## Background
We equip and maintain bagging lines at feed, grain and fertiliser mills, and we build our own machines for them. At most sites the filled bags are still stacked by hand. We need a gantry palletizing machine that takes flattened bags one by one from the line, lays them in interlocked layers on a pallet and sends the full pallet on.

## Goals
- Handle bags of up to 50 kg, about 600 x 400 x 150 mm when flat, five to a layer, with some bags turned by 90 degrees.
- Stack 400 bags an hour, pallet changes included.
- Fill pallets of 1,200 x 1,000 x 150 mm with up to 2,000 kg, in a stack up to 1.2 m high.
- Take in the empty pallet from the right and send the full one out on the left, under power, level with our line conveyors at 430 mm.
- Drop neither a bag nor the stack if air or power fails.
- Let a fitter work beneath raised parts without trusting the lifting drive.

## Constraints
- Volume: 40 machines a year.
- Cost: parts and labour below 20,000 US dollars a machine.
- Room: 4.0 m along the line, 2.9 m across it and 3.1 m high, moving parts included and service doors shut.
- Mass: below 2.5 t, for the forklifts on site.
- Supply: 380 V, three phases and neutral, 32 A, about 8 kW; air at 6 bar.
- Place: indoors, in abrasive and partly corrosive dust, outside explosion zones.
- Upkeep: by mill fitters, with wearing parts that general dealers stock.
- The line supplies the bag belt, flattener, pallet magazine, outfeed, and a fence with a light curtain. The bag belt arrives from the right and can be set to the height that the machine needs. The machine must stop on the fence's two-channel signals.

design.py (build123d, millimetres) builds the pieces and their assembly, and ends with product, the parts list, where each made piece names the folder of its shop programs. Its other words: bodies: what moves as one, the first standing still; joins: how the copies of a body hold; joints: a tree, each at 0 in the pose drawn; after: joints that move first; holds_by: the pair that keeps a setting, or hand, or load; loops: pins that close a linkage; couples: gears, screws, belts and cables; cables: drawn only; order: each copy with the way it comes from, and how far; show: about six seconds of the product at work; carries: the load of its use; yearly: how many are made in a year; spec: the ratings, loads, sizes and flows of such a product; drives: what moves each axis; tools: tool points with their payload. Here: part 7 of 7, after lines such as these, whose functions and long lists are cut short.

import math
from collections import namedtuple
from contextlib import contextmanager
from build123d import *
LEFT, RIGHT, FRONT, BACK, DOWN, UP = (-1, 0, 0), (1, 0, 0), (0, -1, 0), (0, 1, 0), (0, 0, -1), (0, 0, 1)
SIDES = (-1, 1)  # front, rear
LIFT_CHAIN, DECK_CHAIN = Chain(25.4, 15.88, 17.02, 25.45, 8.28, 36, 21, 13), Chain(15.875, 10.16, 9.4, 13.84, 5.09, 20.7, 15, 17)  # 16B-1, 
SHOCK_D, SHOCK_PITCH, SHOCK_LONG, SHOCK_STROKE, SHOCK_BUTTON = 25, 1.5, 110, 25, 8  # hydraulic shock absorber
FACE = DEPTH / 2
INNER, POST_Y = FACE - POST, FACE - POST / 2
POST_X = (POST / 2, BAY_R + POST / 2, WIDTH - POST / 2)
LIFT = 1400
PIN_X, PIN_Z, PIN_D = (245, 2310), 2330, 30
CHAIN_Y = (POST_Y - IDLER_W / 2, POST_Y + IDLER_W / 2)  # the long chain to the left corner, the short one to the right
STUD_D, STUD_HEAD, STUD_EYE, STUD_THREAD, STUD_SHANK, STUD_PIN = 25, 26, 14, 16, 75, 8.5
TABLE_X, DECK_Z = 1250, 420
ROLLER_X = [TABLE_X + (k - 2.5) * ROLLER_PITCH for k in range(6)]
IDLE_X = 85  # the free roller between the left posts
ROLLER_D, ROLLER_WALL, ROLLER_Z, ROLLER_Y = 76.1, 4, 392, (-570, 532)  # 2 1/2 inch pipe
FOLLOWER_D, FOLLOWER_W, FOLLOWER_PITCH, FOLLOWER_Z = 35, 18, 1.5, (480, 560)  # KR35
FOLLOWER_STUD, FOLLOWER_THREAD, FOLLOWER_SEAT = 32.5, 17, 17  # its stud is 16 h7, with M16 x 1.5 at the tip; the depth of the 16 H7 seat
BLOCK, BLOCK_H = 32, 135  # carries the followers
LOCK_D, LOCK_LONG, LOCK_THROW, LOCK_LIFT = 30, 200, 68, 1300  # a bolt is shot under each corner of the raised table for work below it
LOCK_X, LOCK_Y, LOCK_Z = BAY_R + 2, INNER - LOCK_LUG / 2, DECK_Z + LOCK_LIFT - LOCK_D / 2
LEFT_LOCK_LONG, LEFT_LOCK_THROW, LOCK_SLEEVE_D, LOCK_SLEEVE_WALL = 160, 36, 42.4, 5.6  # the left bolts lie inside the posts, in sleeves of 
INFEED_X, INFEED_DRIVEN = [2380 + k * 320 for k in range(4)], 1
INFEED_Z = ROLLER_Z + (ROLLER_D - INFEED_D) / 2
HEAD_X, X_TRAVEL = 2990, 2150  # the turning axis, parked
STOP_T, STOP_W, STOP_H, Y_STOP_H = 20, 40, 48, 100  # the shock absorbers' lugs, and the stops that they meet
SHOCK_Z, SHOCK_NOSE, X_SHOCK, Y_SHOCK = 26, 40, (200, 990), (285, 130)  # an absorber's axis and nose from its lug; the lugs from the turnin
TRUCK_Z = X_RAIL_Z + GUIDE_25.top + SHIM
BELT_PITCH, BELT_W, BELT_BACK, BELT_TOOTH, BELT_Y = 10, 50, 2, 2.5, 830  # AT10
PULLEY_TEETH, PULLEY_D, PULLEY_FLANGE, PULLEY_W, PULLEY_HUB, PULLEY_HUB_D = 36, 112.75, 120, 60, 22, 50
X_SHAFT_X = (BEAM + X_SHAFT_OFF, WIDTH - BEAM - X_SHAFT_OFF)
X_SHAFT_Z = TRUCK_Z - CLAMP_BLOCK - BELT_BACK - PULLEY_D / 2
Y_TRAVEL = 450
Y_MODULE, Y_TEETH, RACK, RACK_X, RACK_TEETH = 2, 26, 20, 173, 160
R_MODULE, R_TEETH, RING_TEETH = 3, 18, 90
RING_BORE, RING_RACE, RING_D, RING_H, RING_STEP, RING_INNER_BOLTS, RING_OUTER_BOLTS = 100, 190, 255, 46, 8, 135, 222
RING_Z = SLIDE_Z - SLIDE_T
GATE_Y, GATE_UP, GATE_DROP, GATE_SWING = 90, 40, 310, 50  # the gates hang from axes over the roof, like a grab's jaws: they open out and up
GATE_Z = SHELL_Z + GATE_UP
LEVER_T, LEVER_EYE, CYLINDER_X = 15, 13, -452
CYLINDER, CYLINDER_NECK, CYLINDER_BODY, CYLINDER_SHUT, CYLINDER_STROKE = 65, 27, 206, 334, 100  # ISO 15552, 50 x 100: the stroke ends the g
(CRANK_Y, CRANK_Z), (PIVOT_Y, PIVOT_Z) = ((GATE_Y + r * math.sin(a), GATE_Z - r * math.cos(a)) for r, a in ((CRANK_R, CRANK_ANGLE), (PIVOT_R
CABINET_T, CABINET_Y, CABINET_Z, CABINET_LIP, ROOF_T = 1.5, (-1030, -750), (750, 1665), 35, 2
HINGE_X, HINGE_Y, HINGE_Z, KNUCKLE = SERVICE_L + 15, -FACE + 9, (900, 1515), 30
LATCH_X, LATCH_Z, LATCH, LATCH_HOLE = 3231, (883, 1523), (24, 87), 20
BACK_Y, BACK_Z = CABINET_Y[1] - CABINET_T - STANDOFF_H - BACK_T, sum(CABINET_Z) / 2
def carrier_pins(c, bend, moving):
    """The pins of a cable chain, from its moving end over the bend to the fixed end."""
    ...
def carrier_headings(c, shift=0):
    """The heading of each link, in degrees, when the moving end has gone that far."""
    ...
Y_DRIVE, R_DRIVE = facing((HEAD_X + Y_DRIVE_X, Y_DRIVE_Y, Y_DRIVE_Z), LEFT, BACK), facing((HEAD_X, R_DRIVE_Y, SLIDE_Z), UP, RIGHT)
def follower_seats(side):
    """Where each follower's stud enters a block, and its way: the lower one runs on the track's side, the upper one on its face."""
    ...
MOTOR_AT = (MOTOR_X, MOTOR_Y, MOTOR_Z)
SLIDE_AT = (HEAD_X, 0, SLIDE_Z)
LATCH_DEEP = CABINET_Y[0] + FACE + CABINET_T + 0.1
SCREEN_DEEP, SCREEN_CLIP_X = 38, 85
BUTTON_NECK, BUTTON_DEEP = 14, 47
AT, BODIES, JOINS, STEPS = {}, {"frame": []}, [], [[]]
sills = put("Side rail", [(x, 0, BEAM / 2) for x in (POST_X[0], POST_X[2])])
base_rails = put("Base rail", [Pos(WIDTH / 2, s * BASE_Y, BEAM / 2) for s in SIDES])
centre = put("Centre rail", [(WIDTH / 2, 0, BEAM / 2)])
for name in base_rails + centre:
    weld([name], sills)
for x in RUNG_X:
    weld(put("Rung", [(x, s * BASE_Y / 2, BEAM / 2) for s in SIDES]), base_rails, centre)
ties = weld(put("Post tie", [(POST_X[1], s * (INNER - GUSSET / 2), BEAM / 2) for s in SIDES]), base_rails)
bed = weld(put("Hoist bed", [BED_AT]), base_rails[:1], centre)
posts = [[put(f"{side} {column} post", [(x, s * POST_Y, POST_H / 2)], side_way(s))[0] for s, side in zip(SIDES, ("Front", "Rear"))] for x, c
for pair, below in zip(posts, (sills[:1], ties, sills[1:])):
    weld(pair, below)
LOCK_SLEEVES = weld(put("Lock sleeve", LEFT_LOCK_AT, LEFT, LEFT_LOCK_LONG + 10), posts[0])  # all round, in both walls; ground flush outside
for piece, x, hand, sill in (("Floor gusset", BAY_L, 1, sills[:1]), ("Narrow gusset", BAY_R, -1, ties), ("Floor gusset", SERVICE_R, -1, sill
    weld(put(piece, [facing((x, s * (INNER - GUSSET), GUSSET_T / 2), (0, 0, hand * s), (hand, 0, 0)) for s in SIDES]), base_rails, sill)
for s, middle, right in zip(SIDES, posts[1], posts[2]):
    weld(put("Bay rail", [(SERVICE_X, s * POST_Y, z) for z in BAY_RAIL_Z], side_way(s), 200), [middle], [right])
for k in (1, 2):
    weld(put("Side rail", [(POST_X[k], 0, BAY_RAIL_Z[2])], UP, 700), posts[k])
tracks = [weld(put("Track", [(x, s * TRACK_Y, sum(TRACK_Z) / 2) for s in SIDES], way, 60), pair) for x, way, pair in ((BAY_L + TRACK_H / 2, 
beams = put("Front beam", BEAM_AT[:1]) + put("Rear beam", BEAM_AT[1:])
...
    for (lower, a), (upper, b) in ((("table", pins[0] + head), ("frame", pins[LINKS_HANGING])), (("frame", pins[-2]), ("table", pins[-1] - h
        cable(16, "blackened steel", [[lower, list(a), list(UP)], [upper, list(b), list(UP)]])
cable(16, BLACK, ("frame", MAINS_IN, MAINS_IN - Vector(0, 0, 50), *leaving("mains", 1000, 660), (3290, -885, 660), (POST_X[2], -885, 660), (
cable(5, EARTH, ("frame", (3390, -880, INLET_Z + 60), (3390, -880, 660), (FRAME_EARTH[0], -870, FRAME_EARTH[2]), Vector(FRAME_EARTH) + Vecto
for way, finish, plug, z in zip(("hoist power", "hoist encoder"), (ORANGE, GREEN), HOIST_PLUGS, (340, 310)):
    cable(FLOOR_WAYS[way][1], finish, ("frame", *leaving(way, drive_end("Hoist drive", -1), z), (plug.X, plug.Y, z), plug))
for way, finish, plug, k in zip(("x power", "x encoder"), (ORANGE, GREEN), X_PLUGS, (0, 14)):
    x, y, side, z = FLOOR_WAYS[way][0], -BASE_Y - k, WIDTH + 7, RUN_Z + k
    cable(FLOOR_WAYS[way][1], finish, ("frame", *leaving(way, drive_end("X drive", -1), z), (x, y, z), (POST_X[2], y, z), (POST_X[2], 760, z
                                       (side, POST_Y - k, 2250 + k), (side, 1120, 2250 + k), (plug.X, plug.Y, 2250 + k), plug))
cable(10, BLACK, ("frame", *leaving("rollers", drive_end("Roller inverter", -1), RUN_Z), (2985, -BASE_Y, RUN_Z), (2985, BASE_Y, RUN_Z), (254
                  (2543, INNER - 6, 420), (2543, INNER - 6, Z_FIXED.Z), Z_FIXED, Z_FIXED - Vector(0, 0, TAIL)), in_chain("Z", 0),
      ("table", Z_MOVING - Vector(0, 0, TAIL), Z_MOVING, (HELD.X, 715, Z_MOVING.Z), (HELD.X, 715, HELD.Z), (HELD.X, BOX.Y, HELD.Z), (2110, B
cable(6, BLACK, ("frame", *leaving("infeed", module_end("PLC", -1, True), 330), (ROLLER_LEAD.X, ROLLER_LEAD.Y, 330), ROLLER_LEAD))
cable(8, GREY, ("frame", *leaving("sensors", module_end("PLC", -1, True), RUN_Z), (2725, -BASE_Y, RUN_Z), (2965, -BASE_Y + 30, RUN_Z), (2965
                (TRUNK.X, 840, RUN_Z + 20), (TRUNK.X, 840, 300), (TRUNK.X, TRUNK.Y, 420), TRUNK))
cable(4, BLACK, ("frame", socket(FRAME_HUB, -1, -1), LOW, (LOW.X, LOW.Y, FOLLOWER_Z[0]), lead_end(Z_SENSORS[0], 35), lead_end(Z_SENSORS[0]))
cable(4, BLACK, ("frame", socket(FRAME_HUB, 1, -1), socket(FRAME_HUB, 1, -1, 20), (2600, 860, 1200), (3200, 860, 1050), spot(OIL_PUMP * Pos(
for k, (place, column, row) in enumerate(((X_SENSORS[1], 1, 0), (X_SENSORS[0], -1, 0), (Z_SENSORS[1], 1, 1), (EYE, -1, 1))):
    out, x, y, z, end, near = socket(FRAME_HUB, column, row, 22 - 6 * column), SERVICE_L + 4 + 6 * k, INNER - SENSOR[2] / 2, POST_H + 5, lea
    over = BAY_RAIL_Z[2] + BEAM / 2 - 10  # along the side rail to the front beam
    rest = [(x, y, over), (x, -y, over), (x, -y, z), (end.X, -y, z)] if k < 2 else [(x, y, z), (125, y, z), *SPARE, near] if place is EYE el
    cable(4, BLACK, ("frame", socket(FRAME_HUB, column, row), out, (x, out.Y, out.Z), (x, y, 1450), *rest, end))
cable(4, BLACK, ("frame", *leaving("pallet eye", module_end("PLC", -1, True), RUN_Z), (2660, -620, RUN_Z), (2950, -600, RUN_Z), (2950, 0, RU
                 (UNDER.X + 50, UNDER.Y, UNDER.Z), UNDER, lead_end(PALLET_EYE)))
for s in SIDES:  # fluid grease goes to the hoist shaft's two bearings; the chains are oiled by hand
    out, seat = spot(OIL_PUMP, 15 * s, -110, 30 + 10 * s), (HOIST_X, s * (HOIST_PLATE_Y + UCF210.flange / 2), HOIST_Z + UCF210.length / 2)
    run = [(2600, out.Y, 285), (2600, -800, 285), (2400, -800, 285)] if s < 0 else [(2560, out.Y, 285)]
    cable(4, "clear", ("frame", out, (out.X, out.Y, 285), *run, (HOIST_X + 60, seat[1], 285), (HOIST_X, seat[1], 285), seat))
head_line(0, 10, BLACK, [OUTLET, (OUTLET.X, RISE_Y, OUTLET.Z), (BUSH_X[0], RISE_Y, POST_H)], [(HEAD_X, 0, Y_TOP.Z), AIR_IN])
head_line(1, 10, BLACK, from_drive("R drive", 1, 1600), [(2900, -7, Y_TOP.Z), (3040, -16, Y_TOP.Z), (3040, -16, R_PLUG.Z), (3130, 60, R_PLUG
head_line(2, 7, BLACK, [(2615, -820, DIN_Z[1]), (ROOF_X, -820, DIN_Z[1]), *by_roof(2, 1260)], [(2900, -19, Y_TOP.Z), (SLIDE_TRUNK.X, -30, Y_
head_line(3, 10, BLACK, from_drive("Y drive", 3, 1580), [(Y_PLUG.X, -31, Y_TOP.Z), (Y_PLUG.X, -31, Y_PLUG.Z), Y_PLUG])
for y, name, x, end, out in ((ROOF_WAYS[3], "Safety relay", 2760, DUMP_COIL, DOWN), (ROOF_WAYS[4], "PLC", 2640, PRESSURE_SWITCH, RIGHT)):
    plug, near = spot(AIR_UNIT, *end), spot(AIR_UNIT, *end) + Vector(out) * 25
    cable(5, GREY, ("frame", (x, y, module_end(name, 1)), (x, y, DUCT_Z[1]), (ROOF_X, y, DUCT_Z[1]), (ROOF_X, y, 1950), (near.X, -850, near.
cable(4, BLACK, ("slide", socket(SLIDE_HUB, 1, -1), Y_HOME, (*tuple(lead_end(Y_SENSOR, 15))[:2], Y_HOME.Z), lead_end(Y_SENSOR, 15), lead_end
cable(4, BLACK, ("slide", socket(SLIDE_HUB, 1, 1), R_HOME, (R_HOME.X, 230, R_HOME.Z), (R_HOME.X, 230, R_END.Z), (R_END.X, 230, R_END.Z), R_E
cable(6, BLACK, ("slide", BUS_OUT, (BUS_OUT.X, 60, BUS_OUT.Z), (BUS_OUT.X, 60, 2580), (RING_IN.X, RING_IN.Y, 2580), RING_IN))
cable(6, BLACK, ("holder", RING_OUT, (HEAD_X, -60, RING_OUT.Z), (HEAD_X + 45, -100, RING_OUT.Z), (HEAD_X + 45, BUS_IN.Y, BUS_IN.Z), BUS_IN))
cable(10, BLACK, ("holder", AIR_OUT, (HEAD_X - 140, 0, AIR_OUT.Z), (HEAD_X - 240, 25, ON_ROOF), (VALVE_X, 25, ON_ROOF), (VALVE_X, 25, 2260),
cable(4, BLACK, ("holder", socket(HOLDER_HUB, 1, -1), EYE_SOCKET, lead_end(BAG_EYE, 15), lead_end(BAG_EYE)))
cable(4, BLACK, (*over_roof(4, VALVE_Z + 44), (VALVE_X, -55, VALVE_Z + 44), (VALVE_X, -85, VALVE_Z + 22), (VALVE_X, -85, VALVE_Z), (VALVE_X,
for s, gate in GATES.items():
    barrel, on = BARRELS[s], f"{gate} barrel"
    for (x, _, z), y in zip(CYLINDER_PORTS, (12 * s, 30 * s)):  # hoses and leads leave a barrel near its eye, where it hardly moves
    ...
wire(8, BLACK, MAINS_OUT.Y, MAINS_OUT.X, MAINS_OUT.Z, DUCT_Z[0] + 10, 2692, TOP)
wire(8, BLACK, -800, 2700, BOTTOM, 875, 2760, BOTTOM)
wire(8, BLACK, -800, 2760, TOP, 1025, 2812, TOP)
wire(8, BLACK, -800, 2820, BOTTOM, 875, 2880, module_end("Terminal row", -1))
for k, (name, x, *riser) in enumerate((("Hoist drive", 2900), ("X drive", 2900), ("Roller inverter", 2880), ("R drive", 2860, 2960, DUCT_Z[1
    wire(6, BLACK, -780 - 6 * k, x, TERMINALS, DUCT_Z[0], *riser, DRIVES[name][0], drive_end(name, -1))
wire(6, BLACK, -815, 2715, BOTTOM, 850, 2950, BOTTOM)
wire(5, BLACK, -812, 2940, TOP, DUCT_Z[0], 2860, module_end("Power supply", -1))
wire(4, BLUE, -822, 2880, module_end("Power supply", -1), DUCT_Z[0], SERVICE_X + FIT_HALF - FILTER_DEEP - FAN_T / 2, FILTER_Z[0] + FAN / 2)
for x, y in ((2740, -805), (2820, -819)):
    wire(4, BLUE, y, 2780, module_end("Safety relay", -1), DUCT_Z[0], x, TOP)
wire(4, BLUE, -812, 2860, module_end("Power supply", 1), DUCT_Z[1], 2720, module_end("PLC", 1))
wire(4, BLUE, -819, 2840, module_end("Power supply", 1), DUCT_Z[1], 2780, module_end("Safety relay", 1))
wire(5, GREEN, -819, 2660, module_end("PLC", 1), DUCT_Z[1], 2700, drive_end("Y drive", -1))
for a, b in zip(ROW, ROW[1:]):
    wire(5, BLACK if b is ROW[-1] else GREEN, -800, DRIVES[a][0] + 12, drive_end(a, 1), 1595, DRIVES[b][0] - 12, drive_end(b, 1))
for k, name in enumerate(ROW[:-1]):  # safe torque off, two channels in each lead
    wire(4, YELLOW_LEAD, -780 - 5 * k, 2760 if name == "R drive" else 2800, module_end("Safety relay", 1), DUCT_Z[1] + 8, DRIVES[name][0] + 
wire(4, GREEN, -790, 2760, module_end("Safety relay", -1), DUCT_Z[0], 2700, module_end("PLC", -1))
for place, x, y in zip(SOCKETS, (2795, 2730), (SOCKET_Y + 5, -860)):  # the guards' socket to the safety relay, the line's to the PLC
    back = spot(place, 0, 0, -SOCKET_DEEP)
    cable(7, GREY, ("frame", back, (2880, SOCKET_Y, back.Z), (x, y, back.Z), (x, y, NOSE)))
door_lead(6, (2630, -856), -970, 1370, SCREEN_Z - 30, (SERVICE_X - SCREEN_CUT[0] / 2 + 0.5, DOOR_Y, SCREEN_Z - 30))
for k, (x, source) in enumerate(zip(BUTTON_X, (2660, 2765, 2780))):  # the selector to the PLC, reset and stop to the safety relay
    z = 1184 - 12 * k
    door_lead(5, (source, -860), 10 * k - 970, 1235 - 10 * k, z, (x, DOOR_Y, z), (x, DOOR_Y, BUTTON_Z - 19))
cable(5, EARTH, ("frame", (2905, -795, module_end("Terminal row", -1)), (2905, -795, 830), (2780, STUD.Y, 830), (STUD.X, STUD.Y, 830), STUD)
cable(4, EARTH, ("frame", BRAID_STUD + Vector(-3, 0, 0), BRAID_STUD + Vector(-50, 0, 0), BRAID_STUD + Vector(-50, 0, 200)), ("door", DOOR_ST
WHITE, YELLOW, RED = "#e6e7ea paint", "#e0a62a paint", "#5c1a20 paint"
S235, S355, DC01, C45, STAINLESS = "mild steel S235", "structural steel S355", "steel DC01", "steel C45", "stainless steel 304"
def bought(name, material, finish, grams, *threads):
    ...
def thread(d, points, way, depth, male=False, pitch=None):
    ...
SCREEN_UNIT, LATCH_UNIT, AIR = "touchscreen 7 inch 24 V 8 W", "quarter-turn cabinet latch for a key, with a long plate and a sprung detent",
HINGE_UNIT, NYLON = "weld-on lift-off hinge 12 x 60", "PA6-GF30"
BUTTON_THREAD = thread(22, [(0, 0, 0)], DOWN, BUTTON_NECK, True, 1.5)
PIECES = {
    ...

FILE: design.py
    "Safety relay": bought("configurable safety relay 24 V: three two-channel inputs, monitored manual reset, instant and delayed outputs", "PA6 V0", "#e2c21c plastic", 260),
    "Power supply": bought("DIN-rail power supply 220 V to 24 V 240 W, 10 A", "aluminium", "aluminium", 1000),
    "DIN rail": bought("top-hat rail 35 x 7.5 x 400", "steel", "zinc steel", 135),
    "Wire duct": bought("slotted wiring duct 40 x 60 x 640, with its lid", "PVC", "grey plastic", 300),
    "Earth stud": bought("weld-on earth stud M6 with ring terminal, toothed washer and nut", S235, "zinc steel", 9),
    "Hinge pin": bought(HINGE_UNIT, S235, WHITE, 68),
    "Hinge socket": bought(HINGE_UNIT, S235, WHITE, 35),
    "Latch housing": bought(LATCH_UNIT, "zinc", "chrome", 75, thread(LATCH_HOLE, [(0, 0, 0)], DOWN, LATCH_DEEP - 5, True, 1)),
    "Latch spindle": bought(LATCH_UNIT, "zinc", "chrome", 15, thread(4, [(0, 0, -LATCH_DEEP - 2.8)], UP, 10)),
    "Latch tongue": bought("ramped latch tongue 43 x 18 x 3", "steel", "zinc steel", 18),
    **{name: bought("panel nut M20 x 1", "steel", "zinc steel", 8, thread(LATCH_HOLE, [(0, 0, -CABINET_T)], DOWN, 4, False, 1)) for name in ("Latch nut", "Socket nut")},
    "Touchscreen": bought(SCREEN_UNIT, "PC-ABS V0", "black plastic", 560, thread(4, [(s * SCREEN_CLIP_X, 0, -SCREEN_DEEP) for s in SIDES], UP, 10)),
    "Screen frame": bought(SCREEN_UNIT, "aluminium", "aluminium", 20),
    "Screen glass": bought(SCREEN_UNIT, "glass", "#3a4150 paint", 30),
    "Screen clip": bought("panel clip for a touchscreen", "steel", "zinc steel", 20),
    "Selector": bought("panel selector switch 22 mm, 2 positions, maintained", "PA6", "black plastic", 25, BUTTON_THREAD),
    "Stop button": bought("emergency stop button 22 mm, 40 mm head, twist release", "PA6", "#a82028 plastic", 30, BUTTON_THREAD),
    "Contact block": bought("fixing collar with two contact blocks 24 V 6 A", "PA6", "grey plastic", 32, thread(22, [(0, 0, -CABINET_T)], DOWN, BUTTON_NECK, False, 1.5)),
}
PIECES["Chain stud"]["threads"] = thread(STUD_THREAD, [(0, 0, STUD_EYE)], UP, STUD_SHANK, True)
PIECES["Shock lug"]["threads"] = thread(SHOCK_D, [(0, 0, SHOCK_Z)], LEFT, STOP_T, False, SHOCK_PITCH)
for name, side in (("Follower block", 1), ("Mirrored follower block", -1)):
    PIECES[name]["threads"] = [t for mouth, way in follower_seats(side) for t in thread(STUD_THREAD, [mouth + way * FOLLOWER_SEAT], way, BLOCK - FOLLOWER_SEAT, False, FOLLOWER_PITCH)]


def hinge(name, on, at, axis, moves=None, **more):
    return {"name": name, "type": "hinge", "on": on, "moves": moves or name, "at": list(at), "axis": list(axis), **more}


def slide(name, on, moves, at, axis, span):
    return {"name": name, "type": "slide", "on": on, "moves": moves, "at": list(at), "axis": list(axis), "range": span}


def link_angles(axis, shift):
    """How far each hinge of a cable chain is bent when its moving end has gone that far."""
    c = CARRIERS[axis][0]
    headings = [180, *carrier_headings(c, shift)]
    return {link_body(axis, k): headings[k + 1] - headings[k] for k in range(c.first, c.last)}


def link_hinges(axis):
    c, drawn = CARRIERS[axis][0], link_angles(axis, 0)
    most = math.degrees(2 * math.asin(c.pitch / 2 / c.radius))
    return [hinge(link_body(axis, k), link_body(axis, k - 1), place.position, -Plane(c.plane).y_dir, range=[-drawn[link_body(axis, k)] - 1, most + 1 - drawn[link_body(axis, k)]], limp=True)
            for k, place in enumerate(link_places(c)) if c.first <= k < c.last]


def link_loop(axis):
    c, _, fixed = CARRIERS[axis]
    s, z = carrier_pins(c, c.bend, c.moving)[c.last]
    return {"between": [link_body(axis, c.last - 1), fixed], "at": list((c.plane * Pos(s, 0, z)).position), "axis": list(Plane(c.plane).y_dir)}


def chain_angles(pose):
    return {**link_angles("X", pose["x"]), **link_angles("Y", -pose["y"]), **link_angles("Z", pose["lift"])}


def travel(start, end, seconds, steps=48):
    """The axes move together from one pose to another, and the cable chains roll with them."""
    moves, before, drawn = [], chain_angles(start), chain_angles(PARKED)
    for k in range(1, steps + 1):
        pose = {axis: start[axis] + (end[axis] - start[axis]) * k / steps for axis in start}
        links = chain_angles(pose)
        moves.append({"move": {**pose, **{name: round(a - drawn[name], 3) for name, a in links.items() if abs(a - before[name]) > 1e-4}}, "seconds": seconds / steps, "steady": True})
        before = links
    return moves


PARKED = {"x": 0, "y": 0, "turn": 0, "lift": 0}
RAISED = {**PARKED, "lift": 1240}  # a pallet of 150 then lies at 1820, and a laid bag stays under the gates, which pass at 2009
DROP = {**RAISED, "x": -1386, "y": -160, "turn": 90}
LOCKED = {"lift": LOCK_LIFT, **{name: round(a - link_angles("Z", 0)[name], 3) for name, a in link_angles("Z", LOCK_LIFT).items()}}  # the table over its bolts, and its cable chain rolled up with it
product = {
    "name": "Gantry bag palletizer",
    "yearly": 40,
    "pieces": PIECES,
    "bodies": BODIES,
    "joins": JOINS,

    "joints": [
        slide("lift", "frame", "table", (TABLE_X, 0, DECK_Z), UP, [0, LIFT]),
        slide("x", "frame", "bridge", (HEAD_X, 0, TRUCK_Z), RIGHT, [-X_TRAVEL, 0]),
        slide("y", "bridge", "slide", SLIDE_AT, BACK, [-Y_TRAVEL, Y_TRAVEL]),
        hinge("turn", "slide", (HEAD_X, 0, RING_Z - RING_H / 2), UP, "holder", range=[-90, 180]),
        *[hinge(gate, "holder", (HEAD_X, s * GATE_Y, GATE_Z), (s, 0, 0), range=[0, GATE_SWING]) for s, gate in GATES.items()],
        *[hinge(f"{gate} barrel", "holder", BARRELS[s].position, (s, 0, 0), range=[0, GATE_SWING]) for s, gate in GATES.items()],
        *[slide(f"{gate} rod", f"{gate} barrel", f"{gate} rod", BARRELS[s].position, Plane(BARRELS[s]).z_dir, [0, CYLINDER_STROKE]) for s, gate in GATES.items()],
        hinge("hoist shaft", "frame", HOIST.position, BACK),
        *[hinge(name, "frame", (x, s * CHAIN_Y[chain], PIN_Z), BACK) for name, (_, s, chain, x) in IDLERS.items()],
        *[hinge(name, "frame", (x, 0, X_SHAFT_Z), BACK) for name, x in zip(("x return", "x shaft"), X_SHAFT_X)],
        hinge("y pinion", "slide", Y_DRIVE.position, RIGHT),
        hinge("r pinion", "slide", R_DRIVE.position, UP),
        *[hinge(name, "table", (x, 0, ROLLER_Z), BACK) for name, x in zip(ROLLERS, ROLLER_X)],
        hinge("roller motor", "table", MOTOR_AT, BACK),
        hinge("free roller", "frame", (IDLE_X, 0, ROLLER_Z), BACK),
        *[hinge(name, "frame", (x, 0, INFEED_Z), BACK) for name, x in zip(INFEED, INFEED_X)],
        *[{**slide(lock, "frame", lock, (LOCK_X, s * LOCK_Y, LOCK_Z), LEFT, [0, LOCK_THROW]), "holds_by": pair} for lock, (s, pair) in LOCKS.items()],
        # A left bolt goes home only under the raised table: with the table below it, the lift chain hangs in its way.
        *[{**slide(lock, "frame", lock, (POST_X[0], s * POST_Y, LOCK_Z), RIGHT, [0, LEFT_LOCK_THROW]), "after": LOCKED, "holds_by": pair} for lock, (s, pair) in LEFT_LOCKS.items()],
        *[joint for axis in CARRIERS for joint in link_hinges(axis)],
        hinge("door", "frame", (HINGE_X, HINGE_Y, BACK_Z), DOWN, range=[0, 90], after=dict.fromkeys(LATCHES, 90), lifts_off=True, holds_by="hand"),
        *[hinge(latch, "door", (LATCH_X, -FACE, z), BACK, range=[0, 90], holds_by=unit) for latch, z, unit in zip(LATCHES, LATCH_Z, LATCH_UNITS)],
    ],
    "loops": [*[{"between": [f"{gate} rod", gate], "at": [HEAD_X + CYLINDER_X, s * CRANK_Y, CRANK_Z], "axis": list(RIGHT)} for s, gate in GATES.items()], *map(link_loop, CARRIERS)],
    "couples": [
        *[{"follows": "hoist shaft", "drive": "lift", "ratio": 360 / LIFT_CHAIN.teeth / LIFT_CHAIN.pitch, "between": [DRIVE_SPROCKETS[s > 0], STUDS[s, k]], "belt": chain} for (s, k), chain in LIFT_CHAINS.items()],
        *[{"follows": name, "drive": "hoist shaft", "between": [idler, DRIVE_SPROCKETS[s > 0]], "belt": LIFT_CHAINS[s, chain]} for name, (idler, s, chain, _) in IDLERS.items()],
        *[{"follows": "x shaft", "drive": "x", "ratio": 360 / PULLEY_TEETH / BELT_PITCH, "between": [PULLEYS["x shaft", s], clamp], "belt": belt} for s, clamps, belt in zip(SIDES, CLAMPS, BELTS) for clamp in clamps],
        *[{"follows": "x return", "drive": "x shaft", "between": [PULLEYS["x return", s], PULLEYS["x shaft", s]], "belt": belt} for s, belt in zip(SIDES, BELTS)],
        {"follows": "y pinion", "drive": "y", "ratio": -360 / (math.pi * Y_MODULE * Y_TEETH), "between": [Y_PINION, RACK_NAME]},
        {"follows": "r pinion", "drive": "turn", "ratio": -RING_TEETH / R_TEETH, "between": [R_PINION, RING[1]]},
        {"follows": ROLLERS[-1], "drive": "roller motor", "between": [ROLLER_SPROCKETS[-1], MOTOR_SPROCKET], "belt": MOTOR_LOOP},
        *[{"follows": ROLLERS[k], "drive": ROLLERS[k + 1], "between": ROLLER_SPROCKETS[k:k + 2], "belt": LOOPS[k]} for k in range(len(LOOPS))][::-1],
    ],
    "drives": [
        {"joint": "lift", "by": HOIST_DRIVE[::2], "rated": 28000, "peak": 42000, "speed": 105, "brake": True},  # 1550 N m on sprockets of 106, less 4% in the chains
        {"joint": "x", "by": X_GEARMOTOR[::2], "rated": 1190, "peak": 3000, "speed": 900, "brake": True},  # 68 N m on pulleys of 115
        {"joint": "y", "by": Y_GEARMOTOR[::2], "rated": 880, "peak": 2500, "speed": 600, "brake": True},  # 23 N m on a pinion of 52
        {"joint": "turn", "by": R_GEARMOTOR[::2], "rated": 105, "peak": 300, "speed": 120, "brake": True},  # 2.4 N m through 50:1
        *[{"joint": gate, "by": CYLINDERS[s], "rated": 98, "peak": 131, "speed": 170} for s, gate in GATES.items()],  # it pulls 990 N at 6 bar on an arm of 99 or more; 8 bar at the peak
        {"joint": "roller motor", "by": ROLLER_DRIVE, "rated": 175, "peak": 260, "speed": 228, "brake": True},
        {"joint": INFEED[INFEED_DRIVEN], "by": INFEED_UNITS[INFEED_DRIVEN], "rated": 5, "peak": 8, "speed": 286},
    ],
    "carries": [{"on": ["Gate leaf-1", "Gate leaf-2"], "newtons": 490}, {"on": [f"Roller tube-{k}" for k in range(2, 6)], "newtons": 19600}],
    # The bag lies on the two gates and the stack on the rollers; each tool point is named on the piece that carries these
    "tools": [{"on": "Holder shell-1", "at": [HEAD_X, 0, GATE_Z - GATE_DROP + 80], "payload_kg": 50}, {"on": "Cross member-3", "at": [TABLE_X, 0, ROLLER_Z], "payload_kg": 2000}],
    # Supply: 380 V, 3 phases, N and PE, 32 A. Inlet, 5 x 6 mm2, main switch in the cabinet's right wall, breaker C32, two contactors in series, fused terminals, drives.
    #   380 V: hoist drive 17 A (42 peak), X drive 5.4 A (14 peak), roller inverter 2.5 A. 220 V: Y and R drives, 5.5 A (17 peak) each, on different phases; the control breaker takes the third.
    #   24 V 10 A: the power supply, behind the control breaker C6. Brakes 3 A, motor roller 2.5 A; PLC, touchscreen, safety relay, coils, hubs, sensors, oil pump and fan 3.6 A.
    #   Air: 6 bar from the lockable filter and regulator and its dump valve, by a hose of 10 through the X and Y cable chains and the rotary union to the gates' valve.
    # Hoist motor and brake: hoist drive, 4 x 4 + 2 x 1 mm2; its encoder by a lead of its own; the resistor takes what lowering gives back.
    # X motor and brake: X drive, 4 x 1.5 + 2 x 1 mm2, and an encoder lead; its ramps are set to 2 m/s2, at which a bag does not slide in the holder.
    # Y and R motors and brakes: their drives, one hybrid lead each (4 x 1 mm2, brake pair and encoder pair) in the cable chains, rated for bends of seven diameters.
    # Roller motor and brake: inverter, 4 x 1.5 + 2 x 1 mm2, in the table's hanging cable chain. Motor roller: one lead with 24 V and run signal, from a PLC output group that the safety relay feeds.
    # Frame hub: lift and X end switches, oil pump. Slide hub: Y and R home switches. Each has a bus lead from the PLC.
    # Safety relay: the stop button, and by the lower socket the line's fence switch and light curtain, two channels each; the reset button arms it, and a lead tells the PLC.
    #   On a stop it vents the air at once, so open gates sink shut and check valves hold shut ones, and the drives brake; after 0.5 s it drops their safe torque off, a lead each, and both contactors.
    #   The brakes of all five motors then fall in, as they do on a power cut. Selector: a PLC input.
    # Upper socket: run and ready signals between the PLC and the line's feed belt, pallet magazine and outfeed.
    # The PLC commands the drives by a bus that runs from one to the next. Frame, cabinet and door are earthed at their studs, each motor by a core of its lead.
    "cables": CABLES,
    "order": STEPS[0],
    "show": [
        {"move": {"roller motor": -720, **dict.fromkeys(INFEED, -900)}, "seconds": 0.7},
        *travel(PARKED, RAISED, 1.1),
        *travel(RAISED, DROP, 1.4),
        {"move": dict.fromkeys(GATES.values(), GATE_SWING), "seconds": 0.4},
        {"move": dict.fromkeys(GATES.values(), 0), "seconds": 0.4},
        *travel(DROP, PARKED, 1.6),
        {"move": {"roller motor": -1440, "free roller": -720}, "seconds": 0.7},
    ],
    "spec": {"grams": 1800000, "volts": 380, "watts": 8000},  # the mass is an estimate
}
